Farm contractors and rural delivery firms need to move seed, tools and parcels to places a vehicle cannot reach. They buy from dealers who also train and repair, so the craft must be easy to demonstrate, carry in a van and mend with ordinary hand tools. We need a folding electric cargo quadcopter that carries its load on a sling and drops it by remote command.

Two people lift it out of the van, open it, fit charged batteries and fly. Customers' slings end in a welded ring of 6 mm wire, 32 mm inside. A sling sometimes snags in a tree or fence, and the pilot must still be able to let go. The load must stay locked if power fails. The craft works outdoors, in dust and light rain, and often lands on rough ground.

We expect to sell 120 a year. To leave the dealer his margin, the works cost should stay under 7,000 euros without batteries.

| Need | Target or limit |
|---|---|
| Payload | 30 kg |
| Release on command | under 30 kg, and under a 900 N snag |
| Mass ready to fly, no cargo | 52 kg at most |
| Hover with 30 kg, 20 % charge left | 10 minutes at least |
| Space over the turning rotors | 2.8 m square at most |
| Folded for transport | 1,200 x 1,000 x 650 mm at most |
| Hard landing, no cargo, one side first | 3 times its weight |
| Folding, and battery change | by hand, no tools |
| Folding with batteries out, level ground | arms in any order, no tipping |
| Weather | dust, light rain |
| Works cost without batteries | 7,000 euros |

The designer's answer:

### What 30 kg in the air asks

At the mass limit the craft takes off at 52 + 30 = 82 kg, or 201 N a rotor. I aim at 46.7 kg empty, so 76.7 kg and 188 N.

Rotor size sets the power. Four 1,092 mm propellers sweep 3.75 m². Hovering at 76.7 kg then needs 752 N x 9.05 m/s = 6.8 kW in the air. With 70 % for the propeller and 85 % for motor and driver, that is about 11.5 kW from the batteries.

Propellers of 1,270 mm would still fit the 2.8 m square and draw less. But the arms would grow by about 126 mm, and the folded craft would be some 1,140 mm long where the limit is 1,000. I keep 1,092 mm on a 1,900 mm motor diagonal, which leaves 252 mm between neighbouring discs.

Each motor drives its propeller directly. A driver limited to 130 A gives 6.7 kW at 51.8 V. At the same efficiency that is about 330 N of thrust, 1.75 times the weight over four rotors. At 3,400 rpm it means 16 N m, against a peak rating of 17. Torque follows thrust, so hover takes 9.1 N m of the 10 N m the motor gives continuously. I size the structure for 363 N a rotor, a tenth above full thrust.

### Batteries low in an open frame

Two 14-cell, 28 Ah packs hold 2.9 kWh and weigh 18.2 kg. Using 80 % gives 12 minutes of hover, or 11 at the 82 kg limit. One pack would last only about 7 minutes, even with its lower weight. Two also cover a failure: one pack's 280 A is 14.5 kW, more than hover needs.

The packs lie end to end in a folded tray under the frame. On top of the frame they would sit about 157 mm higher and raise the empty craft's centre of mass by 61 mm, over a track of only 436 mm. They slide out fore and aft once their gates, held by spring plungers, are lifted out, and their leads unplug at both ends.

The frame is a ring of 40 x 40 x 3 aluminium box, bonded and bolted to milled corner blocks. A moulded carbon body would be lighter, but the four beams weigh only 1.2 kg together. Halving that does not pay for moulds and lay-up at 120 a year, so the cost aim decides for sawn stock.

### Arms that pass each other

An arm measures about 620 mm from hinge to rotor, and its axis stands 365 mm above the floor, so it cannot hang down. It must fold sideways. If all four folded level, the two tubes on each side would meet. I cant each fold axis 10 degrees about its arm. The rear arms rise as they fold and the front arms pass beneath, with about 74 mm between tube axes where they cross. The rear arms must go first, because a folded front motor lies where an open rear arm stands. Nylon clips on the side beams hold the folded tubes.

The tubes are 50 x 2 mm carbon. At the sleeve's mouth, 523 mm from the rotor, thrust gives 190 N m and 55 MPa. Aluminium would carry that too, but would add about 0.9 kg over four arms.

### The hinge under full thrust

At the pivot the moment is 363 N x 0.62 m = 225 N m. Two bronze bushes, 44 mm apart between centres, take it as 5.1 kN each, or 36 MPa on the 10 mm pin. They do not turn under that load.

On the rear arms the cant sends 225 x sin 10° = 39 N m into the fold direction, and motor torque can add 17. The latch hook pulls 57 mm from the pivot, so it sees about 1 kN. It closes 3 degrees past centre, so load draws it shut, and a spring pin locks the lever. A stop screw sets the preload, which loads the hook too and is still to be worked out. Fork and sleeve are milled 7075, and the pin is hardened stainless steel.

### Holding and dropping the load

An electromagnet would drop the load when power fails. I use an 8 mm hardened pin through a clevis, drawn by a servo through a 12 mm crank and a link. When shut, the crank stands on dead centre and the load cannot drive it.

With a dry ring and lined bushes I allow 260 N of drag under 30 kg. The crank's greatest effective arm is 12.7 mm, so the servo needs 3.3 N m; it is rated at 5.3. A 900 N snag asks 10 N m, against a peak of 16. The pin travels 18 mm and ends about 2 mm inside its lug, which strips off the ring.

### Feet for a half-folded craft

With the packs out and only the rear arms folded, the weight moves forward to y = 220 mm. If the front arms are swung back first, it moves back to y = -215 at most. So the skids run on past the front legs, and a heel under each rear bend carries the sole to y = -246.

For the hard landing, 3 x 52 kg on two legs is 765 N each. A leg leans 16.7 degrees, which gives 58 N m at its socket, or 75 MPa in 25 x 2 aluminium tube, ignoring the braces. 6061-T6 yields at about 240.

### Leads through a folding joint

Two 8 AWG leads and a signal lead run inside each tube. At the hinge they fold round a 32 mm roller. Turning 126 degrees at 19.2 mm radius takes up 42 mm, which a wave in the tube supplies. Rubber grips on both sides keep the pull off the terminals. The front arms' leads run back through ducts to the boards in the tail.

### Making 120 a year

Most hinge and motor parts are milled or turned from bar, which needs no tooling. Tray and decks are laser-cut and bent, with 2 mm inside radii. The two covers are vacuum formed with 4 degrees of draft. Clips, tees and ducts are printed in nylon. The controllers' saddles and straps are needed 480 times a year each and are moulded, with 1 degree of draft. Stators, magnet rings, bearings, blades, packs, servo and electronic modules are bought.

### Building and service

The ring is bonded on a flat fixture. Decks and boards follow, then the tray with its release, the landing gear and the arms. Each motor mount is set level before its clamp is tightened. Covers, packs and pack leads go on last. A terminal cover with two screws gives access to the phase leads, so a dealer can change a motor or driver singly.

### Check against the brief

- **Payload 30 kg:** met in peak lift by calculation, 4 x 330 = 1,320 N against 804 N at the mass limit. That the motors hold it without overheating isn't shown; to be tested in flight.
- **Release:** servo torque suffices at 30 kg and at 900 N; the whole path, with its bracket, is to be tested at 900 N. It stays locked without power. The ring's 6 mm wire fits the clevis's 10 mm slot.
- **Mass:** to be weighed; the aim is 46.7 kg before the parachute. Without packs, two people lift 28.5 kg of that.
- **Hover:** 12 minutes calculated, or 11 if the parachute takes the craft to its mass limit; to be tested.
- **Rotor space:** met, 2.44 m square.
- **Folded size:** met without the parachute, about 1,060 mm wide, under 900 long and under 600 high. The parachute's place is still to be found.
- **Hard landing:** to be tested. The leg tubes hold by calculation; the skids, sockets and printed tees need a drop test. For rough ground, the slope that tips the craft on its 436 mm track has to be worked out.
- **No tools:** met for arms, blades and packs.
- **Folding with batteries out:** missed in part. The craft does not tip on level ground, with 31 mm to spare at the rear, but the order is not free: the rear arms must fold before the front ones. To free it, the front fold axes need more cant, so that a folded front motor lies below an open rear arm; the angle has to be worked out, and puts more load on the stop screws.
- **Weather:** to be tested. Covers shed rain and the boards are varnished, but the hull is open below.
- **Works cost:** not costed, so 7,000 euros isn't shown; the parts must be priced before release. Sawn beams, formed covers and printed fittings serve it; the parachute comes on top.

The weak spots come from my own choices and all stay open; the first cannot stand. Losing one rotor loses the craft, which could fall on someone. It needs a parachute that fires by itself and stops the rotors, and clear ground under the whole flight: below its opening height, to be worked out, it cannot help, and above that 82 kg still lands hard. It must fit the 5.3 kg left under the mass limit, where hover drops to 11 minutes and the torque in hand to about 3 %, so motor heat must be measured in hover at 82 kg. Continuous motor torque has only 9 % in hand, on assumed efficiencies; if the motors run hot, they need a longer stator. The tail deck's lowest resonance is estimated at 72 Hz, not far above the rotors' 57 Hz. Two blades a rotor also beat at 72 Hz when it turns at 2,160 rpm, close to hover without cargo. So the deck must be stiffened until it rings clear of that beat, which reaches 113 Hz at 3,400 rpm, and then needs a shake test.

### A falling craft and a fixed folding order

The model that follows has neither the parachute nor the steeper front fold axes. Both hold up its release: the first for safety, the second because the brief asks for it.

design.py (build123d, millimetres) builds the pieces and their assembly, and ends with product, the parts list, where each made piece names the folder of its shop programs. Its other words: bodies: what moves as one, the first standing still; joins: how the copies of a body hold; joints: a tree, each at 0 in the pose drawn; stops: copies that meet at the end of a range; loops: pins that close a linkage; springs: their two ends; cables: drawn only; order: each copy with the way it comes from, and how far; show: about six seconds of the product at work; limbs: a latch, tab or flap that bends as part of its piece; carries: the load of its use; yearly: how many are made in a year; spec: the ratings, loads, sizes and flows of such a product; drives: what moves each axis; tools: tool points with their payload; balances: it walks, flies, swims or balances. Part 1 of 4:

FILE: design.py
"""Folding cargo quadcopter for 30 kg: x to the right, +y the nose, z up."""

import functools
import math

from build123d import *


# ---------------------------------------------------------------- layout
ARM_Z = 365  # arm axes above the floor; frame heights below are measured from them
ROTOR_R, HINGE_R = 950, 330
ARM_ANGLES = (45, 135, 225, 315)  # front right, front left, rear left, rear right
ROTOR_SENSES = (1, -1, 1, -1)  # 1 is anticlockwise from above
BLADE_ANGLES = (45, 139, 84, 128)
CANT, FOLD = 10, 126  # the rear arms rise as they fold and the front arms pass under them
HINGE_ROLLS = (180 + CANT, -CANT, 180 - CANT, CANT)

# ---------------------------------------------------------------- screws and sheet
PITCH = {3: 0.5, 4: 0.7, 5: 0.8, 6: 1.0, 8: 1.25}
TAP_DRILL = {3: 2.5, 4: 3.3, 5: 4.2, 6: 5.0, 8: 6.8}
CLEAR = {3: 3.4, 4: 4.5, 5: 5.5, 6: 6.6, 8: 9.0}
CLINCH_HOLE, HEX_HEAD, WASHER = {3: 4.2, 4: 5.4}, 3.5, 1.6
SHEET, BEND_R = 2, 2
LEAD_IN = 0.4
EDGE_BREAK = 0.3  # brushed onto the cut edges of tray and decks; the holes for clinched parts stay sharp

# ---------------------------------------------------------------- frame
BEAM, BEAM_WALL, BEAM_Z = 40, 3, 5
BEAM_LOW, BEAM_TOP = BEAM_Z - BEAM / 2, BEAM_Z + BEAM / 2
SIDE_X, SIDE_END, SIDE_BOLTS = 152, 132, (104, 122)
CROSS_Y, CROSS_END, CROSS_BOLTS, CROSS_BOLT_Z = 175, 114, (84, 102), 9  # under the covers
SPIGOT, SPIGOT_LEN = 33.4, 38  # bonded into the beams' 34 mm bore on a flat fixture; the epoxy takes up the extrusion's scatter, and the bolts are tightened once it has set
BLOCK_LOW, BLOCK_FLOOR, BLOCK_R = -22, -14, 6.5
PAD_R, PAD_DEPTH, PAD_HALF = 292, 20, 30  # the block's face for the hinge fork
BLOCK_POCKET = [(-21, -13), (-9, -25), (21, -25), (55, 2.5), (11.5, 46), (11.5, 70), (-21, 70)]
DUCT_PORT, DUCT_PORT_D = (-25.5, -25.5), 24  # passes the leads with their lugs
DUCT_HALF, DUCT_W, DUCT_H, DUCT_WALL, DUCT_SCREW = 112, 24, 26, 2, (60, 18.5)
LOOP_W, LOOP_Y, LOOP_H, LOOP_WINDOW = 38, (96, 142), 24, (28, 9)
CLIP_AT, CLIP_BORE, CLIP_WALL, CLIP_W, CLIP_MOUTH = 158, 50.4, 5, 64, 46
CLIP_Y, CLIP_FOOT, CLIP_STEM, JAW_ROOT, JAW_OPEN = 66, (50, 28, 6), (16, 24), (24.5, 13), 3.4
CLIP_SCREWS = [(y, z) for y in (-20, 20) for z in (-8, 8)]

# ---------------------------------------------------------------- leads
POWER_LEAD, SIGNAL_LEAD, LEAD_PITCH = 6.3, 4, 6.5  # 8 AWG, and the throttle lead
LEAD_GRIP, GRIP_HOLES, GRIP_SLIT = (28, 14, 8), (5.5, 3.5, 5.5), 0.8  # rubber as cut: one holds an arm's leads on each side of its hinge
BRIDGE_R, BRIDGE, BRIDGE_ROOM, BRIDGE_LIP, BRIDGE_SCREW = 266.3, (11, 32, 33), (12, 26.5), 4.2, 11.5  # the room is 2 mm narrower and 1.5 mm lower than the rubber
LUG, LUG_BARREL = (10, 16, 1.1), (8, 8)  # DIN 46234 5-10: width, length from the hole and thickness; diameter and length
LUG_SCREW, LUG_THREAD = (8, 1.2), 7  # length and captive washer; depth of a terminal's thread

# ---------------------------------------------------------------- covers and decks
WALL, DRAFT, COVER_LOW, COVER_Y = 1.6, 4, -20, 146
VALLEY_R = 1.5  # the sheet rounds off the tool's hollow edges
HOOD_HALF, HOOD_END, HOOD_NOTCH_END = 182, 425, 413
HOOD_FLOOR, HOOD_TOP, HOOD_RIDGE = (36, 46), 55, 61
BOSS_AT, BOSS_D, BOSS_H = (141, 232), (58, 42), (6, 18)
NOSE_HALF, NOSE_END, NOSE_CREST, NOSE_TOP, NOSE_SPINE = 172, 405, 215, (70, 52), (90, 64)
NOTCH_X, NOTCH_Y, NOTCH_Z, SKIRT_LOW = 108, 274, 34, -13  # openings for the arm roots
VENT_W, VENT_TOP = (100, 76), -8  # at the rim and at its top
HOOD_RIB, HOOD_RIB_TOP = (36, 152, 175), 44  # half width, front and back at the rim's height
COVER_SCREWS, COVER_SCREW_Z = (305, 365), -3
STATUS_Z, STATUS_STEM = 17, 12
SEAL, SEAL_FITTED = 1, 0.8  # rubber washers under all that passes through a cover
ANTENNAS, ANTENNA_STEM = [(17, -280), (14, -180)], 8
DECK_Z, DECK_FLANGE, DECK_FLANGE_Y = BEAM_LOW - SHEET, 25, (285, 374)
DECK_ENDS, DECK_LIP, LIP_INSET = {"nose": NOSE_END - 12, "tail": HOOD_NOTCH_END - 5}, 18, 20  # a lip across each deck's end carries the cover's weight in to the rails
DECK_SCREWS = [(x, CROSS_Y + y) for x in (-56, 56) for y in (-9, 9)]
RAIL_END, RAIL_WEB, RAIL_SCREW_Y = 386, (56, 30), (222, 300, 378)  # the tray's walls run on under both decks as rails
BAFFLE, BAFFLE_WALL, BAFFLE_TOP = [(108, -154), (108, -234.5), (156, -234.5), (172, -282)], 2, 50  # shuts an arm root's opening off from the boards
BAFFLE_WINDOW, BAFFLE_SCREWS, BAFFLE_BOSS = (131, 153, 11), [(118, -238.5), (163, -268)], (9, 10, 2.2)
GROMMETS, GROMMET_HOLE = [(-124, -320), (124, -320)], 14
GASKET, GASKET_Z, SOCKET_FOAM = (140, 12, 7), 14, 5  # foam as cut, squeezed by 28 to 30 %

# ---------------------------------------------------------------- boards and modules
STANDOFF = 10
BOARD_Z = DECK_Z + STANDOFF
PDB_AT, PDB, PDB_HOLES = (0, -255), (140, 104, 2.6), [(-63, 28), (63, 28), (-44, -46), (44, -46), (-18, 28)]  # the fifth takes the plugs' push
PACK_SOCKETS, PACK_POLE, PACK_SOCKET = [(4, 30), (40, 30)], 7, (29, 15, 46)
CONTACT_WELL, CONTACT_PIN = (25, 11, 20), (7, 16)  # the pins end 4 mm down a well that is narrower than a finger
DATA_POLE, DATA_PLUG = 10, (22, 8)  # the tails of each pack socket's two bus contacts come down in its skirt
ARM_TERMINALS, ARM_POLE, TERMINAL = [(60, -1.5), (-60, -1.5), (-60, -35.5), (60, -35.5)], 8.5, (13, 13, 9)
POWER_PIN_D, AUX_PLUGS = 6, [(-27, -44), (27, -44)]
HUB_AT, HUB, HUB_HOLES = (0, -341), (116, 50, 1.6), [(x, y) for x in (-53, 53) for y in (-20, 20)]
HUB_PLUGS = {"ESC1": (43, 18), "ESC2": (-43, 18), "ESC3": (-32, 18), "ESC4": (32, 18), "TRUNK": (0, 18), "PACKS": (22, 3), "SERVO": (-41, -18),
             "RADIO": (-26, -18), "LAMP": (-9, -18), "RTK": (7, -18), "HALL": (24, -18), "SUPPLY": (39, -18)}
PLUG_H = 10  # JST XA and ZE, which latch
POWER_AT, REGULATOR_AT, MODULE = (112, -352), (-112, -352), (54, 36, 14)
RECEIVER_AT, RTK_AT, RADIO = (-48, -387), (48, -387), (46, 30, 12)
PLATE_AT, PLATE, PLATE_HOLES = (0, 255), (90, 100, 2), [(x, y) for x in (-37, 37) for y in (-42, 42)]
CONTROLLER, COMPASS_AT, COMPASS = (48, 73, 23), (0, 350), (54, 15, 48)

# ---------------------------------------------------------------- hinge: x along the arm, y toward the pivot
PIVOT, PIN_D = (0, 18), 10
FORK_BACK, FORK_STOP, FORK_TIP = PAD_R - HINGE_R, -24, 30
CHEEK_Z, CHEEK_Y, EAR_Z, EAR_R = (30, 39), (-28, 33), (11.2, 20), 9
FORK_SCREWS, FORK_SEAT = [(y, z) for y in (-16, 16) for z in (-21, 21)], 5.4
PILOT_D, PILOT_H, CABLE_BORE = 30, 3, 25  # the bore passes the leads with their lugs
DOWEL, DOWEL_Y, DOWEL_SEAT, DOWEL_HOLE = (4, 12), -23, 3.98, 4.03  # sets the fork's cant: pressed into the corner block, free in the fork
RIB_SLOTS, RIB_SLOT = (-20, -9, 2), (52, 7, 4)
AXLE, CATCH, CATCH_D, SAFETY = (-14, -46), (14, -37), 8, (86, -44)
CATCH_SEAT, KEEPER_HOLE = 7.97, 6
TAIL_X, STOP_AT, STOP_THREAD = -17, (-25.5, 21), 11  # the screw that sets the latch's preload
HEAD_Z, GAP_Z, GAP_X, GAP_Y, HEAD_END, HEAD_Y = 29, 13, 19, -29.5, 26, (-45, 30)
TUBE_D, TUBE_BORE, TUBE_START, TUBE_BOLT = 50, 46, 24, 36  # the tubes are ground to 50 h8: 0.05 to 0.13 of play in their sockets
BARREL_D, BARREL_FLAT, NECK_D, NECK_X, SLEEVE_END = 57, 28, 54, 75, 97
SLEEVE_BORE, SLEEVE_BORE_END = 34, 14  # the leads' way out of the tube
CLAMP_BORE, SLIT, SAW_D, SAW_DEPTH = 50.05, 2, 100, 34
COLLAR_D, COLLAR_LUG, COLLAR_SCREW, KEEPER_Z, KEEPER_Y = 63, (46, 9), 39, (-19.5, -11.5), -58
KEEPER_RAMP = (9, 30)  # length and slope: it lifts the safety pin as the lever shuts
BUSH_D, BUSH_LEN, BUSH_FLANGE, FLANGE_T = 13, 14, 19, {"upper": CHEEK_Z[0] - HEAD_Z, "lower": 0.5}  # the sleeve enters the fork with 0.5 mm to spare
CHEEK_BORE, CHEEK_BEVEL = 14, 1
THRUST_BUSH, THRUST_Z = (PIN_D, CHEEK_BORE - 0.05, 10), HEAD_Z + FLANGE_T["lower"]  # slides in the lower cheek, so the spring's force doesn't depend on the fork's gap
HINGE_SPRING = (8.2, 16, 1)  # as fitted it presses the sleeve against the upper cheek with 1 kN: 3 N m of friction holds a half-folded arm
ROLLER_D, ROLLER_HALF, ROLLER_HUB = 32, 10.5, (16, GAP_Z - 0.3)  # the leads fold round it at three diameters' radius
LEVER_Z, LEVER_OPEN, HEEL = 11, 25, 10
HOOK_FACE, OVER_CENTRE, TOE = 4, 3, (FORK_STOP + 0.5, -31)
LEVER_FLUTE, LEVER_FLUTE_AT = (40, 7, 3), (57, -46)
SAFETY_LIFT, SAFETY_NOSE, SAFETY_BORE, SAFETY_ROOF, SPRING_Z = 6, 5, 8, 8, -7
KNOB = (10, 20)
LINER = (TUBE_BORE - 0.2, 43, 75)  # outside, bore and length; turned for 0.1 mm of glue all round
PIN_HEAD, PIN_FLATS, PIN_COLLAR = (19, 4), 16, (CHEEK_BORE - 0.03, CHEEK_Z[0] + 0.6)
# Turned pieces: (diameter, z) round the half section
PIN_PROFILE = [(0, -53), (6.4, -53), (8, -52.2), (8, -41.3), (6.2, -41.3), (6.2, -38.8), (9.2, -38.8), (9.97, -38.3), (9.97, PIN_COLLAR[1]), (CHEEK_BORE - 1, PIN_COLLAR[1]),
               (PIN_COLLAR[0], PIN_COLLAR[1] + 0.5), (PIN_COLLAR[0], 39), (PIN_HEAD[0], 39), (PIN_HEAD[0], 42.5), (PIN_HEAD[0] - 1, 39 + PIN_HEAD[1]), (0, 39 + PIN_HEAD[1])]
BUSH_PROFILES = {side: [(10.04, -BUSH_LEN), (12.4, -BUSH_LEN), (BUSH_D + 0.04, 1 - BUSH_LEN), (BUSH_D + 0.04, 0), (BUSH_FLANGE, 0), (BUSH_FLANGE, 0.6 * t), (BUSH_FLANGE - 0.8 * t, t), (10.04, t)]
                 for side, t in FLANGE_T.items()}
THRUST_PROFILE = [(THRUST_BUSH[0], THRUST_BUSH[2]), (THRUST_BUSH[1] - 0.6, THRUST_BUSH[2]), (THRUST_BUSH[1], THRUST_BUSH[2] - 0.3), (THRUST_BUSH[1], 0), (THRUST_BUSH[0], 0)]
SAFETY_PROFILE = [(0, -16), (2.2, -16), (SAFETY_NOSE, -15.2), (SAFETY_NOSE, -10), (7.8, -10), (7.8, SPRING_Z), (5.4, SPRING_Z),
                  (5.4, SAFETY_ROOF - SAFETY_LIFT), (4, SAFETY_ROOF - SAFETY_LIFT), (4, 18.5), (3, 19), (0, 19)]
KNOB_PROFILE = [(0, 0), (6.4, 0), (7, 0.3), (7, 4), (KNOB[0], 6), (KNOB[0], KNOB[1] - 1), (8, KNOB[1]), (0, KNOB[1])]
KNOB_THREAD = 10

# ---------------------------------------------------------------- pod: x along the arm from the motor's axis
MOUNT_X, MOUNT_MID, MOUNT_TOP, WING, MOUNT_R = (-52, 45), 30, 29, (39, 21), 6.5
MOUNT_LUG, MOUNT_SCREWS, MOUNT_SCREW_Z = (8, -43), (-18, 18), -36.5
MOTOR_SCREW_R, MOTOR_SCREW_ANGLES, MOTOR_SEAT = 38, (60, 120, 240, 300), 22
BEARING = (15, 32, 9)  # 6002
BEARING_Z, RING_BORE = (32.5, 53.5), 25
STATOR_D, STATOR_BORE, STATOR_Z, SLOTS, POLES = 111, 80, (41, 59), 36, 42
MOTOR_D, YOKE_BORE, RING_Z = 120, 117, (41, 68)
BASE_FLANGE, BASE_WINDOW, BASE_SPOKE = (108, 33), (22, 35), 8
BASE_INLET, BASE_FLAT = (20, 8), -43  # a channel from the rim to each window, and room for the phase leads
POST_D, POST_TOP, LIP_BORE = 40, 64.5, 27
BASE_OUTSIDE = [(BASE_FLANGE[0], MOUNT_TOP), BASE_FLANGE, (84, BASE_FLANGE[1]), (84, STATOR_Z[0]), (STATOR_BORE - 0.05, STATOR_Z[0]),
                (STATOR_BORE - 0.05, 58.5), (79, STATOR_Z[1]), (POST_D, STATOR_Z[1]), (POST_D, POST_TOP)]
BASE_INSIDE = [(LIP_BORE, POST_TOP), (LIP_BORE, BEARING_Z[1] + BEARING[2]), (BEARING[1], BEARING_Z[1] + BEARING[2]), (BEARING[1], MOUNT_TOP + 0.5), (BEARING[1] + 1, MOUNT_TOP)]
SPACER = (31.9, 27.5, BEARING_Z[1] - BEARING_Z[0] - BEARING[2])
SHAFT_SPACER = (19.5, BEARING[0] + 0.1, SPACER[2] - 0.02)  # matched to the outer spacer; it is shorter by the bearings' preload
HUB_Z, SHAFT_HEAD, SHAFT_SEAT = 78, 21, 76
CAP_LOW, CAP_RECESS, CAP_SPIGOT = BEARING_Z[1] + BEARING[2], (SHAFT_SPACER[0], 112, 66), YOKE_BORE + 0.08  # the magnet ring is pressed on and bonded
CAP_UNDER = [(YOKE_BORE - 0.5, CAP_LOW), (CAP_SPIGOT, CAP_LOW + 0.5), (CAP_SPIGOT, RING_Z[1]), (MOTOR_D, RING_Z[1])]
VANES, VANE_W, VANE_Z, CAP_WINDOW = 12, 3, (69.5, 74), (27, 55)
CAP_OVER = [(MOTOR_D, VANE_Z[1] - 0.8), (MOTOR_D - 1.6, VANE_Z[1]), (44, VANE_Z[1]), (44, HUB_Z)]
CAP_SEAT = [(SHAFT_HEAD, HUB_Z), (SHAFT_HEAD, SHAFT_SEAT), (BEARING[0] + 1.6, SHAFT_SEAT), (BEARING[0], SHAFT_SEAT - 0.8)]
SHAFT_END, SHAFT_THREAD, SHAFT_ROOM = BEARING_Z[0] + 0.5, 18, 27  # the shaft ends short, so that its screw clamps both inner rings and carries the lift
SHAFT_PROFILE = [(0, SHAFT_END), (14, SHAFT_END), (15, SHAFT_END + 0.5),
                 (15, 63), (15.04, 64), (15.04, SHAFT_SEAT - 0.6), (16.2, SHAFT_SEAT), (SHAFT_HEAD - 0.05, SHAFT_SEAT), (SHAFT_HEAD - 0.05, 79.5), (20, 80), (0, 80)]
HUB_SCREWS = [(x, y) for x in (-11, 11) for y in (-11, 11)]  # four M4 on a 31 mm circle
BLADE_PIVOT, BLADE_ROOT, BLADE_T, BLADE_FOLD, BLADE_BOLT = 38, 15, 10, 90, 8
BLADE_BUSH = (BLADE_BOLT + 0.05, 14, BLADE_T)  # spreads the blade's pull, 4.9 kN at top speed
HUB_FLOOR, HUB_GAP, HUB_HALF, HUB_PLATE_T, HUB_RECESS = 6.5, 12, 22, 5, 2.5
BOLT_SEAT = (BLADE_BOLT + 0.05, 3)  # takes the screw's shoulder without stopping it, so that the nut sets the blade's friction
# Blade, 43 x 14 inch: distance from its pivot, leading edge, trailing edge, thickness, pitch angle, rise
BLADE_ROWS = [(18, 13, -13, 8, 0, 0), (32, 14, -14, 9, 4, 0), (52, 20, -27, 9, 14, 0), (75, 28, -47, 8, 21, 0), (100, 33, -56, 7.5, 21, 0),
              (150, 34, -53, 7, 17, 1), (230, 31, -44, 6, 12, 3), (320, 26, -35, 5, 9, 5), (410, 20, -27, 3.5, 7, 8), (462, 15, -22, 3, 6.5, 10),
              (490, 2, -19, 2, 6, 11), (508, -10, -17, 1.2, 6, 12)]
ESC_X, ESC_SEAM, ESC_HALF, ESC_Z, ESC_ROOF, ESC_WALL = (-186, -68), -100, 23, (31, 57), 44, 3  # the housing ends at the seam, and the terminals' cover goes on from there
ESC_SCREWS, ESC_EAR = [(x, y) for x in (-158, -112) for y in (-31, 31)], (5, 41)
ESC_STEP, ESC_STEP_SCREWS, ESC_UNDER = (-112, 51), [(-106, -14), (-106, 14)], ESC_Z[0] + 1  # the seat of the cover's tongue; the driver's underside
PHASE_TERMINALS, LEDGE, TERMINAL_ROOF = [(-92, y) for y in (-13, 0, 13)], (-85.5, 39.5), 45.5  # end and top of the driver's terminal ledge
ESC_SNOUT, SNOUT_WALL, PHASE_END = (-61.5, 18.5, 42), 1.8, (-47, 8.2, 34.5)  # the roof that keeps the phase leads off the bell; where they leave the stator
# Grooves across the top of the housing, and of the cover: from x, to x, floor
ESC_GROOVES = [*[(-183 + 6.5 * k, -179 + 6.5 * k, 48) for k in range(7)], (-137.5, ESC_STEP[0], 54), (ESC_STEP[0], ESC_SEAM, ESC_STEP[1])]
COVER_GROOVES = [(ESC_STEP[0], -94, 54), (-94, -89, 48), (-89, -82, 54), (-82, ESC_X[1], 48)]
STRAP_X, STRAP_EAR, TUBE_SLOT, MOULD_DRAFT, MOULD_WALL = (-168, -102), -9, (-134, 40, 22), 1, 2.5
MOULD_R, SADDLE_END, SADDLE_SIDE, SADDLE_RIB = MOULD_WALL / 2, 3, 2, (18, 19.5)  # inside corners; the saddle's walls at its rim, and its ribs' faces from the slot's middle
SPOUT = (TUBE_SLOT[1] - 2, TUBE_SLOT[2] - 2, 22.5)  # lines the slot's carbon edges down to that height
CUP_X, CUP, CUP_SLOT, LAMP_SLOT = -136.5, (29, 16, ESC_UNDER - 6.7), (22, 8.5), (-118.5, 3, 15)  # the driver squeezes the leads' grip into this cup, from 8 to 6.7 mm

# ---------------------------------------------------------------- landing gear
LEG_D, LEG_WALL, LEG_TOP, LEG_SPLAY, LEG_BEND_R = 25, 2, (150, 190), 12, 60
FOOT_D, FOOT_LEN, FOOT_BORE = 46, 60, LEG_D - 1
FOOT_Y, SKID_END = (-154, 316), 348  # the skids run on past the front legs: with the packs out and only the rear arms folded, the weight lies at y = 220
HEEL_LEN, HEEL_BOLT = 66, 25  # length, and degrees up the skid's bend; the sole reaches y = -246, and with the packs out and the front arms swung back first the weight lies at y = -215
SOCKET_D, SOCKET_HEAD, SOCKET_END, SOCKET_FLOOR, SOCKET_BOLT = (46, 33), -20, -70, -24, -50
SOCKET_SCREW_R, SOCKET_THREAD = 14, 10
BRACE_D, BRACE_WALL, BRACE_Z, BRACE_GAP, BRACE_BOLT = 20, 1.5, -216, 17, 32
TEE_D, TEE_LEN, TEE_REACH, SLIP = (32, 27), 40, 42, 0.3
SKID_BRANCH, SKID_GAP, SKID_BOLT, SKID_REACH = 31, 18, 36, 52  # the tee at a front leg's foot
BRACE_CLIP_X = -106
STRUT_D, STRUT_X, STRUT_SEAT, STRUT_THREAD = 14, 82, 14, 16
SPLAY = math.tan(math.radians(LEG_SPLAY))
LEG_WAY = Vector(SPLAY, SPLAY, -1).normalized()
LEG_LEAN = LEG_WAY.get_angle(Vector(0, 0, -1))
SKID_Z = FOOT_D / 2 - ARM_Z

# ---------------------------------------------------------------- tray, packs and release
PACK, PACK_WELL, PACK_MAT = (180, 245, 110), (32, -77, 56, 64, 26), (172, 240, 1)
PACK_DRAIN, DRAIN_FLOOR = (-60.5, 24), (79, 75)  # the well's floor falls to a channel that opens into the tray's side window
TRAY_HALF, TRAY_Z, TRAY_RIM, TRAY_END, TRAY_CHEEK = 93, -135, -22, 266, 283
PACK_Z = TRAY_Z + SHEET + PACK_MAT[2]
TRAY_TAB, TRAY_SCREW_X, TRAY_SCREW_Y = 112, 103, (CROSS_Y - 9, CROSS_Y + 9)
TRAY_WINDOW, TRAY_WINDOW_AT = (150, 56, 12), (120, -78)
GATE_Y, GATE_TOP, GATE_WINDOW, GATE_SLOT = 258, -27, (80, 46, -82), (56, 13)
GATE_TAB, GATE_SHOULDER, GATE_PLAY, GATE_HOLE = (55, 20), 32, 0.7, 7  # a gate stands on the shoulders of two tabs in the tray's floor
PLUNGER_AT, PLUNGER_HOLE, PLUNGER_PIN, PLUNGER_LIFT = (273, -40), 8.3, 6, 6.5  # two captive plungers lock it
LOAD_BEAM, LOAD_BOLTS = (176, 20, 20), (-46, -24, 24, 46)
CLEVIS, CLEVIS_HALF, CLEVIS_Y, CLEVIS_GAP, RELEASE_Z, RELEASE_D = (112, 10), 10, (-12, 26), 5, -26, 8
RELEASE_PIN_D, RELEASE_SEAT, RELEASE_BUSHES = RELEASE_D - 0.04, 10, (20, 6)
RELEASE_PROFILE = [(0, -11), (5.9, -11), (RELEASE_PIN_D, -9.5), (RELEASE_PIN_D, CLEVIS_Y[1] + 2), (12, CLEVIS_Y[1] + 2), (12, 44.5), (11, 45), (0, 45)]
WRIST_Y, LINK, CRANK, LINK_FACE, LINK_PIN, RELEASE_TURN = 38, 36, 12, 1.2, 4, 110  # draws the pin 18 mm, 2 mm into its lug, which strips the load off
SERVO_Y = WRIST_Y + LINK + CRANK
SERVO, SERVO_MID, SERVO_FACE, SERVO_LUG, SERVO_SHAFT = (48, 65, 30), 17.5, 8, (17, 20), 8  # large-scale servo case, holes 75 x 17
SERVO_HOLES = [(SERVO_MID + y, z) for y in (-37.5, 37.5) for z in (-8.5, 8.5)]
BRACKET, BRACKET_Y, BRACKET_STUDS = (50, 6), (-60, 45), [(x, y) for x in (14, 42) for y in (-52, 38)]  # an angle 50 x 50 x 6; places from its corner, at the servo's middle
LEAD_X, LEAD_DROP, LEAD_CLIPS = 70, 5, {-1: (-110, 10, 130), 1: (-130, -80)}  # the servo's lead and the Hall switch's are clipped under the tray, clear of the sling

LOW, TOP = (Align.CENTER, Align.CENTER, Align.MIN), (Align.CENTER, Align.CENTER, Align.MAX)
CUT = Mode.SUBTRACT
FOUR = [(1, 1), (-1, 1), (-1, -1), (1, -1)]


# ================================================================ features
def block(x, y, z, mode=Mode.ADD):
    """A box between the limits x, y and z."""
    with Locations((sum(x) / 2, sum(y) / 2, sum(z) / 2)):
        Box(abs(x[1] - x[0]), abs(y[1] - y[0]), abs(z[1] - z[0]), mode=mode)


def rod(d, z0, z1, mode=Mode.ADD):
    with Locations((0, 0, min(z0, z1))):
        Cylinder(d / 2, abs(z1 - z0), align=LOW, mode=mode)


def hole(d, depth):
    rod(d, -depth, 0, CUT)


def tapped(m, depth):
    """A blind thread, drilled three pitches deeper."""
    hole(m, depth)
    hole(TAP_DRILL[m], depth + 3 * PITCH[m])


def lead_in(d):
    """The chamfer at the mouth of a bore."""
    Cone(d / 2, d / 2 + LEAD_IN, LEAD_IN, align=TOP, mode=CUT)


def facing(point, normal):
    """A place at point whose z points along normal."""
    return Location(Plane(point, z_dir=normal))


def polar(r, angle):
    return r * math.cos(math.radians(angle)), r * math.sin(math.radians(angle))


def outline(points, plane=Plane.XY):
    """A polygon; a third number rounds that corner."""
    with BuildSketch() as sketch:
        Polygon(*[p[:2] for p in points], align=None)
        for p in points:
            if len(p) > 2:
                fillet(sketch.vertices().sort_by_distance((p[0], p[1], 0))[0], p[2])
    return plane * sketch.sketch


def prism(points, plane, start, end, mode=Mode.ADD):
    extrude(outline(points, plane.offset(start)), end - start, dir=plane.z_dir, mode=mode)


def turned(profile):
    revolve(outline([(d / 2, z) for d, z in profile], Plane.XZ), Axis.Z)


def strip(points, plane):
    """The section of bent sheet whose middle runs through points."""
    with BuildSketch() as sketch:
        with BuildLine():
            FilletPolyline(*points, radius=BEND_R + SHEET / 2)
        trace(line_width=SHEET)
    return plane * sketch.sketch


def break_edges(sheet, size):
    """Chamfers the cut edges of a sheet on both its faces."""
    across = lambda edge: abs(edge.length - SHEET) < 0.001
    if size:
        chamfer([edge for edge in sheet.faces().filter_by(lambda face: any(map(across, face.edges()))).edges() if not across(edge)], size)


def window(w, h, r, depth):
    """A rounded opening, depth to each side of the current places."""
    with BuildPart(mode=Mode.PRIVATE) as tool:
        with BuildSketch():
            RectangleRounded(w, h, r)
        extrude(amount=depth, both=True)
    add(tool.part, mode=CUT)


def mirrored(points):
    """The whole of an outline from its half at +x."""
    return [*points, *[(-p[0], *p[1:]) for p in points[::-1]]]


def other_hand(piece, plane=Plane.YZ):
    with BuildPart() as part:
        add(mirror(piece, plane, mode=Mode.PRIVATE))
    return part.part


# ================================================================ frame
def make_side_beam():
    with BuildPart() as part:
        with BuildSketch(Plane.XZ):
            Rectangle(BEAM, BEAM)
            Rectangle(BEAM - 2 * BEAM_WALL, BEAM - 2 * BEAM_WALL, mode=CUT)
        extrude(amount=SIDE_END, both=True)
        with Locations(*[(0, s * y, BEAM / 2) for y in SIDE_BOLTS for s in (-1, 1)]):
            hole(CLEAR[5], BEAM)
        with Locations(*[facing((-BEAM / 2, s * DUCT_SCREW[0], DUCT_SCREW[1] - BEAM_Z), (-1, 0, 0)) for s in (-1, 1)]):
            hole(3, BEAM_WALL)
        with Locations(*[facing((BEAM / 2, s * CLIP_Y + y, z - BEAM_Z), (1, 0, 0)) for s in (-1, 1) for y, z in CLIP_SCREWS]):
            hole(3, BEAM_WALL)
    return part.part


def make_cross_beam():
    with BuildPart() as part:
        with BuildSketch(Plane.YZ):
            Rectangle(BEAM, BEAM)
            Rectangle(BEAM - 2 * BEAM_WALL, BEAM - 2 * BEAM_WALL, mode=CUT)
        extrude(amount=CROSS_END, both=True)
        with Locations(*[facing((s * x, BEAM / 2, CROSS_BOLT_Z - BEAM_Z), (0, 1, 0)) for x in CROSS_BOLTS for s in (-1, 1)]):
            hole(CLEAR[5], BEAM)
        with Locations(*[facing((x, y - CROSS_Y, -BEAM / 2), (0, 0, -1)) for x, y in DECK_SCREWS]):
            hole(3, BEAM_WALL)
        with Locations(*[facing((s * TRAY_SCREW_X, y - CROSS_Y, -BEAM / 2), (0, 0, -1)) for y in TRAY_SCREW_Y for s in (-1, 1)]):
            hole(CLEAR[5], BEAM_WALL)
    return part.part


# The corner block's origin is where the beams' axes cross; its hinge face has x across and z outward.
BLOCK_FACE = Plane((polar(PAD_R, 45)[0] - SIDE_X, polar(PAD_R, 45)[1] - CROSS_Y, 0), x_dir=(-1, 1, 0), z_dir=(1, 1, 0))
BLOCK_SHOULDER = (CROSS_END - SIDE_X, SIDE_END - CROSS_Y)
BLOCK_THREADS = [tuple(Vector(y, z).rotate(Axis.Z, roll))[:2] for roll in (-CANT, CANT) for y, z in FORK_SCREWS]
BLOCK_DOWELS = [polar(-DOWEL_Y, roll) for roll in (-CANT, CANT)]
SOCKET_SCREWS = [polar(SOCKET_SCREW_R, 45 + 90 * k) for k in range(4)]
BRIDGE_AT = Location(Plane(BLOCK_FACE.offset(BRIDGE_R - PAD_R).origin + Vector(0, 0, BLOCK_FLOOR), x_dir=BLOCK_FACE.z_dir, z_dir=(0, 0, 1)))


@functools.cache
def make_corner_block_right():
    half, (cross, side) = SPIGOT / 2, BLOCK_SHOULDER
    near, far = (tuple(BLOCK_FACE.from_local_coords((s * PAD_HALF, 0)))[:2] for s in (-1, 1))
    with BuildPart() as part:
        prism([(-half, side - SPIGOT_LEN, 2), (half, side - SPIGOT_LEN, 2), (half, -38, BLOCK_R), near, far, (-26, far[1], 4), (-32, half, BLOCK_R),
               (cross - SPIGOT_LEN, half, 2), (cross - SPIGOT_LEN, -half, 2), (-34, -half, BLOCK_R), (-half, -34, BLOCK_R)], Plane.XY, -PAD_HALF, PAD_HALF)
        with Locations(Location(BLOCK_FACE)):
            block((-150, 150), (BEAM_TOP, PAD_HALF), (-200, -PAD_DEPTH), CUT)
            block((-150, 150), (-PAD_HALF, BLOCK_LOW), (-200, -PAD_DEPTH), CUT)
        for z in ((BEAM_Z + half, PAD_HALF), (-PAD_HALF, BEAM_Z - half)):
            block((-BEAM, BEAM), (side - SPIGOT_LEN, side), z, CUT)
            block((cross - SPIGOT_LEN, cross), (-BEAM, BEAM), z, CUT)
        prism([(*p, BLOCK_R) for p in BLOCK_POCKET], Plane.XY, BLOCK_FLOOR, PAD_HALF, CUT)
        with Locations(Location(BLOCK_FACE)):
            hole(CABLE_BORE, PAD_DEPTH + 2)
            hole(PILOT_D, PILOT_H + 0.5)
            lead_in(PILOT_D)
            with Locations(*BLOCK_THREADS):  # one pattern for a front arm's cant, one for a rear arm's
                tapped(5, 13)
            with Locations(*BLOCK_DOWELS):
                hole(DOWEL_SEAT, PAD_DEPTH + 2)
        with Locations(facing((*DUCT_PORT, 0), (-1, -1, 0))):
            rod(DUCT_PORT_D, -20, 5, CUT)
        with Locations(BRIDGE_AT * Pos(0, -BRIDGE_SCREW), BRIDGE_AT * Pos(0, BRIDGE_SCREW)):
            hole(4, BLOCK_FLOOR - BLOCK_LOW)
        with Locations(*[(LEG_TOP[0] - SIDE_X + x, LEG_TOP[1] - CROSS_Y + y, BLOCK_FLOOR) for x, y in SOCKET_SCREWS]):
            hole(CLEAR[5], BLOCK_FLOOR - BLOCK_LOW)
        with Locations(*[(0, y - CROSS_Y, BEAM_TOP) for y in SIDE_BOLTS]):
            hole(CLEAR[5], BEAM)
        with Locations(*[facing((x - SIDE_X, half, CROSS_BOLT_Z), (0, 1, 0)) for x in CROSS_BOLTS]):
            hole(CLEAR[5], SPIGOT)
        with Locations(*[facing((TRAY_SCREW_X - SIDE_X, y - CROSS_Y, BEAM_Z - half), (0, 0, -1)) for y in TRAY_SCREW_Y]):
            tapped(5, 12)
    return part.part


def make_corner_block_left():
    return other_hand(make_corner_block_right())


def make_lead_grip():
    """Slit from one end, so that it goes round three finished leads."""
    with BuildPart() as part:
        with BuildSketch():
            RectangleRounded(*LEAD_GRIP[:2], 1)
            for j, d in enumerate(GRIP_HOLES, -1):
                with Locations((j * LEAD_PITCH, 0)):
                    Circle(d / 2, mode=CUT)
            with Locations((LEAD_PITCH, 0)):
                Rectangle(LEAD_GRIP[0], GRIP_SLIT, align=(Align.MAX, Align.CENTER), mode=CUT)
        extrude(amount=LEAD_GRIP[2])
    return part.part


def make_grip_bridge():
    """Its screws draw its flared mouth down over a lead grip and squeeze that on the corner block's floor; the leads run along x."""
    half, height = BRIDGE_ROOM[0] / 2, BRIDGE_ROOM[1]
    with BuildPart() as part:
        with BuildSketch():
            RectangleRounded(*BRIDGE[:2], 2)
            with GridLocations(0, 2 * BRIDGE_SCREW, 1, 2):
                Circle(CLEAR[4] / 2, mode=CUT)
        extrude(amount=BRIDGE[2])
        prism(mirrored([(LEAD_GRIP[1] / 2 + SLIP, 0), (half, 4), (half, height)]), Plane.YZ, -(LEAD_GRIP[2] + SLIP) / 2, (LEAD_GRIP[2] + SLIP) / 2, CUT)
        prism(mirrored([(BRIDGE_LIP, 0), (BRIDGE_LIP, height - 1, 3)]), Plane.YZ, -BRIDGE[0], BRIDGE[0], CUT)
    return part.part


def make_cable_duct():
    """Lies on the side beam's inner face, x = 0."""
    with BuildPart() as part:
        prism([(0, -DUCT_H / 2), (0, DUCT_H / 2), (-DUCT_W, DUCT_H / 2, 5), (-DUCT_W, -DUCT_H / 2, 5)], Plane.XZ, -DUCT_HALF, DUCT_HALF)
        inner = (DUCT_WALL - DUCT_W, DUCT_H / 2 - DUCT_WALL)
        prism([(0, -inner[1]), (0, inner[1]), (*inner, 3), (inner[0], -inner[1], 3)], Plane.XZ, -DUCT_HALF, DUCT_HALF, CUT)
        for y in (-DUCT_SCREW[0], DUCT_SCREW[0]):
            prism([(y - 9, inner[1]), (y + 9, inner[1]), (y + 7, BEAM_TOP - 1, 3), (y - 7, BEAM_TOP - 1, 3)], Plane.YZ, -3, 0)
            with Locations(facing((0, y, DUCT_SCREW[1]), (1, 0, 0))):
                hole(CLEAR[3], 3)
    return part.part


LOOP_SECTION = [(LOOP_Y[0], SHEET / 2), (LOOP_Y[1] - SHEET / 2, SHEET / 2), (LOOP_Y[1] - SHEET / 2, LOOP_H)]


def make_strap_loop():
    with BuildPart() as part:
        extrude(strip(LOOP_SECTION, Plane.YZ), LOOP_W / 2, both=True)
        fillet(part.edges().filter_by(Axis.Y).group_by(Axis.Z)[-1], 4)
        with Locations(Plane.XZ.offset(-LOOP_Y[1]).location * Pos(0, LOOP_H - 4 - LOOP_WINDOW[1] / 2)):
            window(*LOOP_WINDOW, 2, 3)
        with Locations(*[(0, y, SHEET) for y in SIDE_BOLTS]):
            hole(CLEAR[5], SHEET)
    return part.part


def hinge_at(k):
    return Rot(0, 0, ARM_ANGLES[k]) * Pos(HINGE_R, 0, 0) * Rot(HINGE_ROLLS[k], 0, 0)


def clip_at(k):
    """On the k-th arm as it lies folded: x along the tube, which comes in from -y and stops on the clip's back."""
    return hinge_at(k) * Pos(*PIVOT) * Rot(0, 0, FOLD) * Pos(CLIP_AT, (TUBE_D - CLIP_BORE) / 2 - PIVOT[1])


def clip_foot(sx, sy):
    return Location(Plane((sx * (SIDE_X + BEAM / 2), sy * CLIP_Y, 0), x_dir=(0, 1, 0), z_dir=(sx, 0, 0)))


@functools.cache
def make_arm_clip_right():
    """Two wide jaws spring 2 mm each and hold the tube with about 75 N. With the hinge's friction that is 15 N m; half a g in transport asks 9, and a front arm's weight 2."""
    foot, back = Plane(clip_at(3).inverse() * clip_foot(1, -1)), CLIP_BORE / 2 + 2
    with BuildPart() as part:
        with BuildSketch(Plane.YZ):
            Circle(CLIP_BORE / 2 + CLIP_WALL)
            Circle(CLIP_BORE / 2, mode=CUT)
            Polygon(*mirrored([(CLIP_MOUTH / 2, 0), (CLIP_MOUTH / 2, 11.5), (CLIP_MOUTH / 2 + 12, 36)]), rotation=90, align=None, mode=CUT)
        extrude(amount=CLIP_W / 2, both=True)
        with BuildSketch(foot):
            RectangleRounded(*CLIP_FOOT[:2], 4)
            with Locations(*CLIP_SCREWS):
                Circle(CLEAR[3] / 2, mode=CUT)
        extrude(amount=CLIP_FOOT[2])
        for plane in (foot.offset(CLIP_FOOT[2] - 1), Plane.XZ.offset(-back)):
            with BuildSketch(plane):
                RectangleRounded(*CLIP_STEM, 3)
        loft()
    return part.part


def make_arm_clip_left():
    return other_hand(make_arm_clip_right(), Plane.XY)


# ================================================================ covers and decks
def facet(plan, roofs, radius, inset):
    """A drafted body over a convex plan, under sloping roofs (a point and a normal each), with round edges; inset moves every face in."""
    lean = math.radians(DRAFT)
    walls = []
    for a, b in zip(plan, [*plan[1:], plan[0]]):
        out = Vector(b[1] - a[1], a[0] - b[0]).normalized()
        walls.append(((*a, COVER_LOW), out * math.cos(lean) + Vector(0, 0, math.sin(lean))))
    with BuildPart(mode=Mode.PRIVATE) as part:
        block((-250, 250), (-500, 500), (COVER_LOW, 120))
        for point, normal in [*walls, *roofs]:
            split(bisect_by=Plane(point, z_dir=normal).offset(-inset), keep=Keep.BOTTOM)
        fillet([e for e in part.edges() if e.bounding_box().max.Z > COVER_LOW + 1], radius - inset)
    return part.part


def valleys(body):
    """The sharp hollow edges of a body."""
    sides = {}
    for face in body.faces():
        for edge in face.edges():
            sides.setdefault(edge, []).append(face.normal_at(edge @ 0.5))
    return [e for e, n in sides.items() if len(n) == 2 and n[0].dot(n[1]) < 0.995 and body.is_inside(e @ 0.5 + (n[0] - n[1]).normalized() * 0.3)]


HOOD_SLOPE = Vector(0, HOOD_FLOOR[1] - HOOD_FLOOR[0], HOOD_NOTCH_END - COVER_Y).normalized()
HOOD_REAR = Plane((0, -HOOD_NOTCH_END + (STATUS_Z - COVER_LOW) * math.tan(math.radians(DRAFT)), STATUS_Z), x_dir=(1, 0, 0), z_dir=(0, -1, math.tan(math.radians(DRAFT))))


def on_hood(x, y):
    """A place on the floor of the hood's recess."""
    return Location(Plane((x, y, HOOD_FLOOR[0] - (y + COVER_Y) * HOOD_SLOPE.Y / HOOD_SLOPE.Z), x_dir=(1, 0, 0), z_dir=HOOD_SLOPE))


@functools.cache
def hood_body(inset):
    """A low middle with a rib across it, between two shoulders, each with a ridge and a round antenna pad."""
    front = -COVER_Y
    shoulder = facet([(66, front - 1), (77, -HOOD_END), (HOOD_HALF - 22, -HOOD_END), (HOOD_HALF, 22 - HOOD_END), (HOOD_HALF, front - 15), (HOOD_HALF - 14, front - 1)],
                     [((0, 0, HOOD_TOP), (0, 0, 1)), ((0, 36 - HOOD_END, HOOD_TOP), (0, -1, 3.5))], 6, inset)
    ridge = facet([(58, front - 0.5), (58, -385), (112, -385), (112, front - 0.5)],
                  [((0, 0, HOOD_RIDGE), (0, 0, 1)), ((0, -345, HOOD_RIDGE), (0, -1, 2)), ((94, 0, HOOD_RIDGE), (1, 0, 1.2))], 5, inset)
    foot, neck = BOSS_D[0] - 1.4 * inset, BOSS_D[1] - 2 * inset
    with BuildPart(mode=Mode.PRIVATE) as pad:
        revolve(outline([(0, -10), (foot / 2 + 3, -10), (foot / 2, -inset), (foot / 2 - 2, BOSS_H[0] - inset, 4 - inset), (neck / 2, BOSS_H[0] - inset, 3 + inset),
                         (neck / 2 - 1, BOSS_H[1] - inset, 5 - inset), (0, BOSS_H[1] - inset)], Plane.XZ), Axis.Z)
    with BuildPart(mode=Mode.PRIVATE) as part:
        add(facet([(-95, front), (-95, -HOOD_NOTCH_END), (95, -HOOD_NOTCH_END), (95, front)], [((0, front, HOOD_FLOOR[0]), HOOD_SLOPE)], 6, inset))
        add([shoulder, other_hand(shoulder)])
        add([ridge, other_hand(ridge)])
        add(facet(mirrored([(HOOD_RIB[0], -HOOD_RIB[2]), (HOOD_RIB[0], -HOOD_RIB[1])]), [((0, 0, HOOD_RIB_TOP), (0, 0, 1))], 3.5, inset))
        with Locations(*[(s * BOSS_AT[0], -BOSS_AT[1], HOOD_TOP) for s in (-1, 1)]):
            add(pad.part)
    return part.part


@functools.cache
def nose_body(inset):
    """A ridged roof that falls toward the nose, with a raised spine."""
    run = NOSE_END - COVER_Y
    fall = (NOSE_TOP[0] - NOSE_TOP[1]) / run
    plan = mirrored([(NOSE_HALF - 8, COVER_Y + 1), (NOSE_HALF, COVER_Y + 9), (NOSE_HALF, NOSE_END - 20), (NOSE_HALF - 14, NOSE_END - 6)])
    with BuildPart(mode=Mode.PRIVATE) as part:
        add(facet(plan, [((s * 70, COVER_Y, NOSE_TOP[0]), (s * 0.16, fall, 1)) for s in (-1, 1)], 6, inset))
        add(facet(mirrored([(84, COVER_Y), (80, NOSE_END)]),
                  [((0, COVER_Y, NOSE_SPINE[0]), (0, 0, 1)), ((0, NOSE_CREST, NOSE_SPINE[0]), (0, (NOSE_SPINE[0] - NOSE_SPINE[1]) / (NOSE_END - NOSE_CREST), 1)),
                   *[((s * 66, COVER_Y, NOSE_SPINE[0]), (s * 1.3, 0.12, 1)) for s in (-1, 1)]], 5, inset))
    return part.part


def skirt_screws(half, way):
    """The places of a cover's four screws, on the outside of its skirts."""
    lean = math.tan(math.radians(DRAFT))
    return [facing((s * (half - (COVER_SCREW_Z - COVER_LOW) * lean), way * y, COVER_SCREW_Z), (s, 0, lean)) for s in (-1, 1) for y in COVER_SCREWS]


def trim_cover(half, way):
    """Openings for the arm roots, the raised skirts and the screw holes."""
    for s in (-1, 1):
        block((s * NOTCH_X, s * 200), (way * 130, way * NOTCH_Y), (COVER_LOW, NOTCH_Z), CUT)
        block((s * NOTCH_X, s * 200), (way * 130, way * 440), (COVER_LOW, SKIRT_LOW), CUT)
    with Locations(*skirt_screws(half, way)):
        rod(CLEAR[3], -2 * WALL, 1, CUT)


SOCKET_OPENINGS = [(PDB_AT[0] + x, PDB_AT[1] + y) for x, y in PACK_SOCKETS]
SOCKET_OPENING = (PACK_SOCKET[0] + 2, PACK_SOCKET[1] + 2, 4.5)


def make_tail_hood():
    with BuildPart() as part:
        add(hood_body(0))
        fillet(valleys(part.part), VALLEY_R)
        add(hood_body(WALL), mode=CUT)
        trim_cover(HOOD_HALF, -1)
        prism(mirrored([(VENT_W[0] / 2, COVER_LOW), (VENT_W[1] / 2, VENT_TOP)]), Plane.XZ, 400, 440, CUT)
        with Locations(*[(x, y, HOOD_FLOOR[0]) for x, y in SOCKET_OPENINGS]):
            window(*SOCKET_OPENING, 8)
        with Locations(*[on_hood(*at) for at in ANTENNAS]):
            rod(ANTENNA_STEM + 0.5, -4, 1, CUT)
        with Locations(Location(HOOD_REAR)):
            rod(STATUS_STEM + 0.5, -4, 1, CUT)
    return part.part


def make_nose_cover():
    with BuildPart() as part:
        add(nose_body(0))
        fillet(valleys(part.part), VALLEY_R)
        add(nose_body(WALL), mode=CUT)
        trim_cover(NOSE_HALF, 1)
    return part.part


def deck_section(half):
    """The deck's middle line; its flanges lean in to lie on the cover's skirts."""
    lean, z = math.radians(DRAFT), DECK_Z + SHEET / 2
    x = half - (WALL + SHEET / 2) / math.cos(lean) - (z - COVER_LOW) * math.tan(lean)
    return mirrored([(x - DECK_FLANGE * math.sin(lean), z + DECK_FLANGE * math.cos(lean)), (x, z)])[::-1]


RAIL_SCREWS = [(s * TRAY_SCREW_X, y) for s in (1, -1) for y in RAIL_SCREW_Y]

def deck(half, end, way, holes, edge_break):
    """The floor of a cover: clamped between the cross beam and the tray, screwed along the tray's rails, with a flange at each side and a lip at its end. holes: diameters with their places."""
    edge, bend, root = half - 10, end - BEND_R - SHEET, [(s * TRAY_SCREW_X, y) for s in (1, -1) for y in TRAY_SCREW_Y]
    plan = mirrored([(TRAY_TAB, CROSS_Y - 18, 5), (TRAY_TAB, 233, 5), (152, 233, 5), (edge, 276), (edge, DECK_FLANGE_Y[0]), (half, DECK_FLANGE_Y[0]),
                     (half, DECK_FLANGE_Y[1]), (edge, DECK_FLANGE_Y[1]), (edge, bend - 10), (half - LIP_INSET, bend - 3), (half - LIP_INSET, bend)])
    fixings = [(d, [(x, way * y) for x, y in places]) for d, places in ((CLEAR[3], DECK_SCREWS), (CLEAR[5], root), (CLINCH_HOLE[4], RAIL_SCREWS))]
    with BuildPart() as part:
        extrude(strip(deck_section(half), Plane.XZ), 450, both=True)
        prism([(p[0], way * p[1], *p[2:]) for p in plan], Plane.XY, DECK_Z, 30, Mode.INTERSECT)
        lip = [(way * (end - 10), DECK_Z + SHEET / 2), (way * (end - SHEET / 2), DECK_Z + SHEET / 2), (way * (end - SHEET / 2), DECK_Z + DECK_LIP)]
        extrude(strip(lip, Plane.YZ), half - LIP_INSET, both=True)
        break_edges(part, edge_break)
        for d, places in fixings + holes:
            for x, y in places:
                with Locations((x, y, BEAM_LOW)):
                    hole(d, SHEET)
        with Locations(*skirt_screws(half, way)):
            hole(CLINCH_HOLE[3], WALL + SHEET + 1)
    return part.part


def shifted(at, points):
    return [(at[0] + x, at[1] + y) for x, y in points]


TAIL_STANDOFFS, NOSE_STANDOFFS = shifted(PDB_AT, PDB_HOLES) + shifted(HUB_AT, HUB_HOLES), shifted(PLATE_AT, PLATE_HOLES)


def make_tail_deck(edge_break=EDGE_BREAK):
    return deck(HOOD_HALF, DECK_ENDS["tail"], -1, [(CLINCH_HOLE[3], TAIL_STANDOFFS), (GROMMET_HOLE, GROMMETS), (CLEAR[3], mirrored(BAFFLE_SCREWS))], edge_break)


def make_nose_deck(edge_break=EDGE_BREAK):
    return deck(NOSE_HALF, DECK_ENDS["nose"], 1, [(CLINCH_HOLE[3], NOSE_STANDOFFS)], edge_break)


@functools.cache
def make_baffle_right():
    """Stands on the tail deck; it reaches over the cross beam, and is lowered over the leads."""
    with BuildPart() as part:
        with BuildSketch(Plane.XY.offset(BEAM_LOW)):
            with BuildLine():
                FilletPolyline(*BAFFLE, radius=BAFFLE_WALL)
            trace(line_width=BAFFLE_WALL)
        extrude(amount=BAFFLE_TOP - BEAM_LOW, dir=(0, 0, 1))
        block((0, SIDE_X), (0, -CROSS_Y - BEAM / 2 - SLIP), (BEAM_LOW, BEAM_TOP + SLIP), CUT)
        left, right, top = BAFFLE_WINDOW
        prism([(left, BEAM_LOW), (right, BEAM_LOW), (right, top, 3), (left, top, 3)], Plane.XZ, -BAFFLE[1][1] - BAFFLE_WALL, -BAFFLE[1][1] + BAFFLE_WALL, CUT)
        with Locations(*[(*at, BEAM_LOW) for at in BAFFLE_SCREWS]):
            rod(BAFFLE_BOSS[0], 0, BAFFLE_BOSS[1])
            rod(BAFFLE_BOSS[2], 0, BAFFLE_BOSS[1], CUT)
    return part.part


def make_baffle_left():
    return other_hand(make_baffle_right())


def make_cover_gasket():
    with BuildPart() as part:
        Box(*GASKET, align=LOW)
    return part.part


def make_socket_gasket():
    """Foam between the pack sockets' shoulders and the hood."""
    pitch = PACK_SOCKETS[1][0] - PACK_SOCKETS[0][0]
    with BuildPart() as part:
        with BuildSketch():
            RectangleRounded(pitch + PACK_SOCKET[0] + 8, PACK_SOCKET[1] + 28, 3)
            with GridLocations(pitch, 0, 2, 1):
                RectangleRounded(*PACK_SOCKET[:2], 3, mode=CUT)
        extrude(amount=SOCKET_FOAM)
    return part.part


def board(size, holes, d=3.2):
    """A flat plate with round corners and mounting holes."""
    with BuildSketch() as sketch:
        RectangleRounded(*size[:2], 3)
        with Locations(*holes):
            Circle(d / 2, mode=CUT)
    return sketch.sketch


# Each plus pin, then its minus pin
PACK_PINS = [(x + pole * PACK_POLE, y) for x, y in PACK_SOCKETS for pole in (1, -1)]
ARM_PINS = [(x, y + pole * ARM_POLE) for x, y in ARM_TERMINALS for pole in (1, -1)]


def make_distribution_board():
    with BuildPart() as part:
        extrude(board(PDB, PDB_HOLES), PDB[2])
        with Locations(*PACK_PINS, *ARM_PINS):
            rod(POWER_PIN_D, 0, PDB[2], CUT)
    return part.part


def make_hub_board():
    with BuildPart() as part:
        extrude(board(HUB, HUB_HOLES), HUB[2])
    return part.part


def make_controller_plate():
    with BuildPart() as part:
        extrude(board(PLATE, PLATE_HOLES, CLEAR[3]), PLATE[2])
    return part.part


# ================================================================ arm hinge
def make_hinge_fork():
    outside = AXLE[1] - HEEL
    with BuildPart() as part:
        prism([(CHEEK_Y[1], -CHEEK_Z[1]), (CHEEK_Y[1], CHEEK_Z[1]), (CHEEK_Y[0], CHEEK_Z[1]), (outside, EAR_Z[1]), (outside, -EAR_Z[1]), (CHEEK_Y[0], -CHEEK_Z[1])],
              Plane.YZ, FORK_BACK, FORK_STOP)
        for s in (-1, 1):
            prism([(FORK_STOP, CHEEK_Y[0]), (FORK_TIP, CHEEK_Y[0], 6), (FORK_TIP, CHEEK_Y[1], 8), (FORK_STOP, CHEEK_Y[1])], Plane.XY, s * CHEEK_Z[0], s * CHEEK_Z[1])
            prism([(FORK_STOP, AXLE[1] - EAR_R), (AXLE[0] + EAR_R, AXLE[1] - EAR_R, 8), (AXLE[0] + EAR_R, AXLE[1] + EAR_R, 8), (FORK_STOP, AXLE[1] + EAR_R)], Plane.XY, s * EAR_Z[0], s * EAR_Z[1])
        prism([(FORK_TIP - CHEEK_BEVEL, -CHEEK_Z[0]), (FORK_TIP, -CHEEK_Z[0] - CHEEK_BEVEL), (FORK_TIP, CHEEK_Z[0] + CHEEK_BEVEL), (FORK_TIP - CHEEK_BEVEL, CHEEK_Z[0])],
              Plane.XZ, -CHEEK_Y[1], -CHEEK_Y[0], CUT)  # leads the sleeve in
        prism([(FORK_BACK, 22), (-8, CHEEK_Y[1]), (FORK_BACK, CHEEK_Y[1])], Plane.XY, -CHEEK_Z[1], CHEEK_Z[1], CUT)  # room for the folded sleeve
        with Locations(facing((FORK_BACK, 0, 0), (-1, 0, 0))):
            rod(PILOT_D - 0.1, 0, PILOT_H)
        chamfer(part.edges().group_by(Axis.X)[0], LEAD_IN)
        with Locations(Plane.YZ.offset(FORK_STOP).location):
            hole(CABLE_BORE, FORK_STOP - FORK_BACK + PILOT_H)
            with Locations((DOWEL_Y, 0)):
                hole(DOWEL_HOLE, FORK_STOP - FORK_BACK)
            with Locations(*FORK_SCREWS):
                hole(9.5, FORK_SEAT)
                hole(CLEAR[5], FORK_STOP - FORK_BACK)
        for s in (-1, 1):
            with BuildSketch(Plane.XY.offset(s * CHEEK_Z[1])):
                with Locations(*[((FORK_BACK + FORK_TIP) / 2, y) for y in RIB_SLOTS]):
                    SlotOverall(*RIB_SLOT[:2])
            extrude(amount=-s * RIB_SLOT[2], mode=CUT)
        for at, d, z in ((PIVOT, CHEEK_BORE, CHEEK_Z[1]), (AXLE, CATCH_D, EAR_Z[1])):
            with Locations(Pos(*at, z), Pos(*at, -z) * Rot(180, 0, 0)):
                hole(d, z)
                lead_in(d)
    return part.part


def barrel(d):
    """A round section across the arm, with two flats for the cross bolt."""
    with BuildSketch() as sketch:
        Circle(d / 2)
        Rectangle(d, 2 * BARREL_FLAT, mode=Mode.INTERSECT)
    return sketch.sketch


def make_arm_sleeve():
    with BuildPart() as part:
        prism([(TAIL_X, -32, 2), (8, HEAD_Y[0], 10), (HEAD_END, HEAD_Y[0], 10), (HEAD_END, HEAD_Y[1]), (-13, HEAD_Y[1], 12), (TAIL_X, 0, 10)], Plane.XY, -HEAD_Z, HEAD_Z)
        extrude(Plane.YZ.offset(HEAD_END) * barrel(BARREL_D), NECK_X - HEAD_END)
        with Locations(Plane.YZ.location):
            rod(NECK_D, NECK_X, SLEEVE_END)
            rod(CLAMP_BORE, TUBE_START, SLEEVE_END, CUT)
            rod(SLEEVE_BORE, SLEEVE_BORE_END, TUBE_START, CUT)
            with Locations((0, 0, SLEEVE_END)):
                lead_in(CLAMP_BORE)
        prism([(-40, -GAP_Z), (GAP_X, -GAP_Z, 8.5), (GAP_X, GAP_Z, 8.5), (-40, GAP_Z)], Plane.XZ, -HEAD_Y[1], -HEAD_Y[0], CUT)  # way for the leads
        block((0, HEAD_END), (HEAD_Y[0], GAP_Y), (-GAP_Z, GAP_Z), CUT)  # way for the lever's hook
        with Locations(facing((SLEEVE_END + SAW_D / 2 - SAW_DEPTH, 0, 0), (0, 1, 0))):
            Cylinder(SAW_D / 2, SLIT, mode=CUT)
        for at, d in ((PIVOT, BUSH_D), (CATCH, CATCH_SEAT), ((TUBE_START + TUBE_BOLT, 0), CLEAR[5])):
            with Locations((*at, HEAD_Z)):
                hole(d, 2 * HEAD_Z)
        with Locations(facing((TAIL_X, *STOP_AT), (-1, 0, 0))):
            tapped(5, STOP_THREAD)
    return part.part


def make_arm_collar():
    """Squeezes the slit sleeve on the tube, and carries the safety pin's keeper."""
    width, (ramp, slope) = SLEEVE_END - NECK_X, KEEPER_RAMP
    with BuildPart() as part:
        with BuildSketch(Plane.YZ) as sketch:
            Circle(COLLAR_D / 2)
            add(outline([(0, -COLLAR_LUG[1]), (COLLAR_LUG[0], -COLLAR_LUG[1], 2), (*COLLAR_LUG, 2), (0, COLLAR_LUG[1])]))
            add(outline([(-10, KEEPER_Z[0]), (-10, KEEPER_Z[1]), (KEEPER_Y + ramp, KEEPER_Z[1], 3),
                         (KEEPER_Y, KEEPER_Z[1] - ramp * math.tan(math.radians(slope)), 1), (KEEPER_Y, KEEPER_Z[0], 1)]))
            fillet([v for v in sketch.vertices() if abs(math.hypot(v.X, v.Y) - COLLAR_D / 2) < 0.01], 4.5)
            Circle(NECK_D / 2 + 0.025, mode=CUT)
        extrude(amount=width / 2, both=True)
        block((-width, width), (0, COLLAR_LUG[0]), (-SLIT / 2, SLIT / 2), CUT)
        with Locations((0, COLLAR_SCREW, 0)):
            rod(CLEAR[5], 0, COLLAR_LUG[1], CUT)
            hole(5, COLLAR_LUG[1])
        with Locations((0, SAFETY[1], KEEPER_Z[1])):
            hole(KEEPER_HOLE, KEEPER_Z[1] - KEEPER_Z[0])
    return part.part
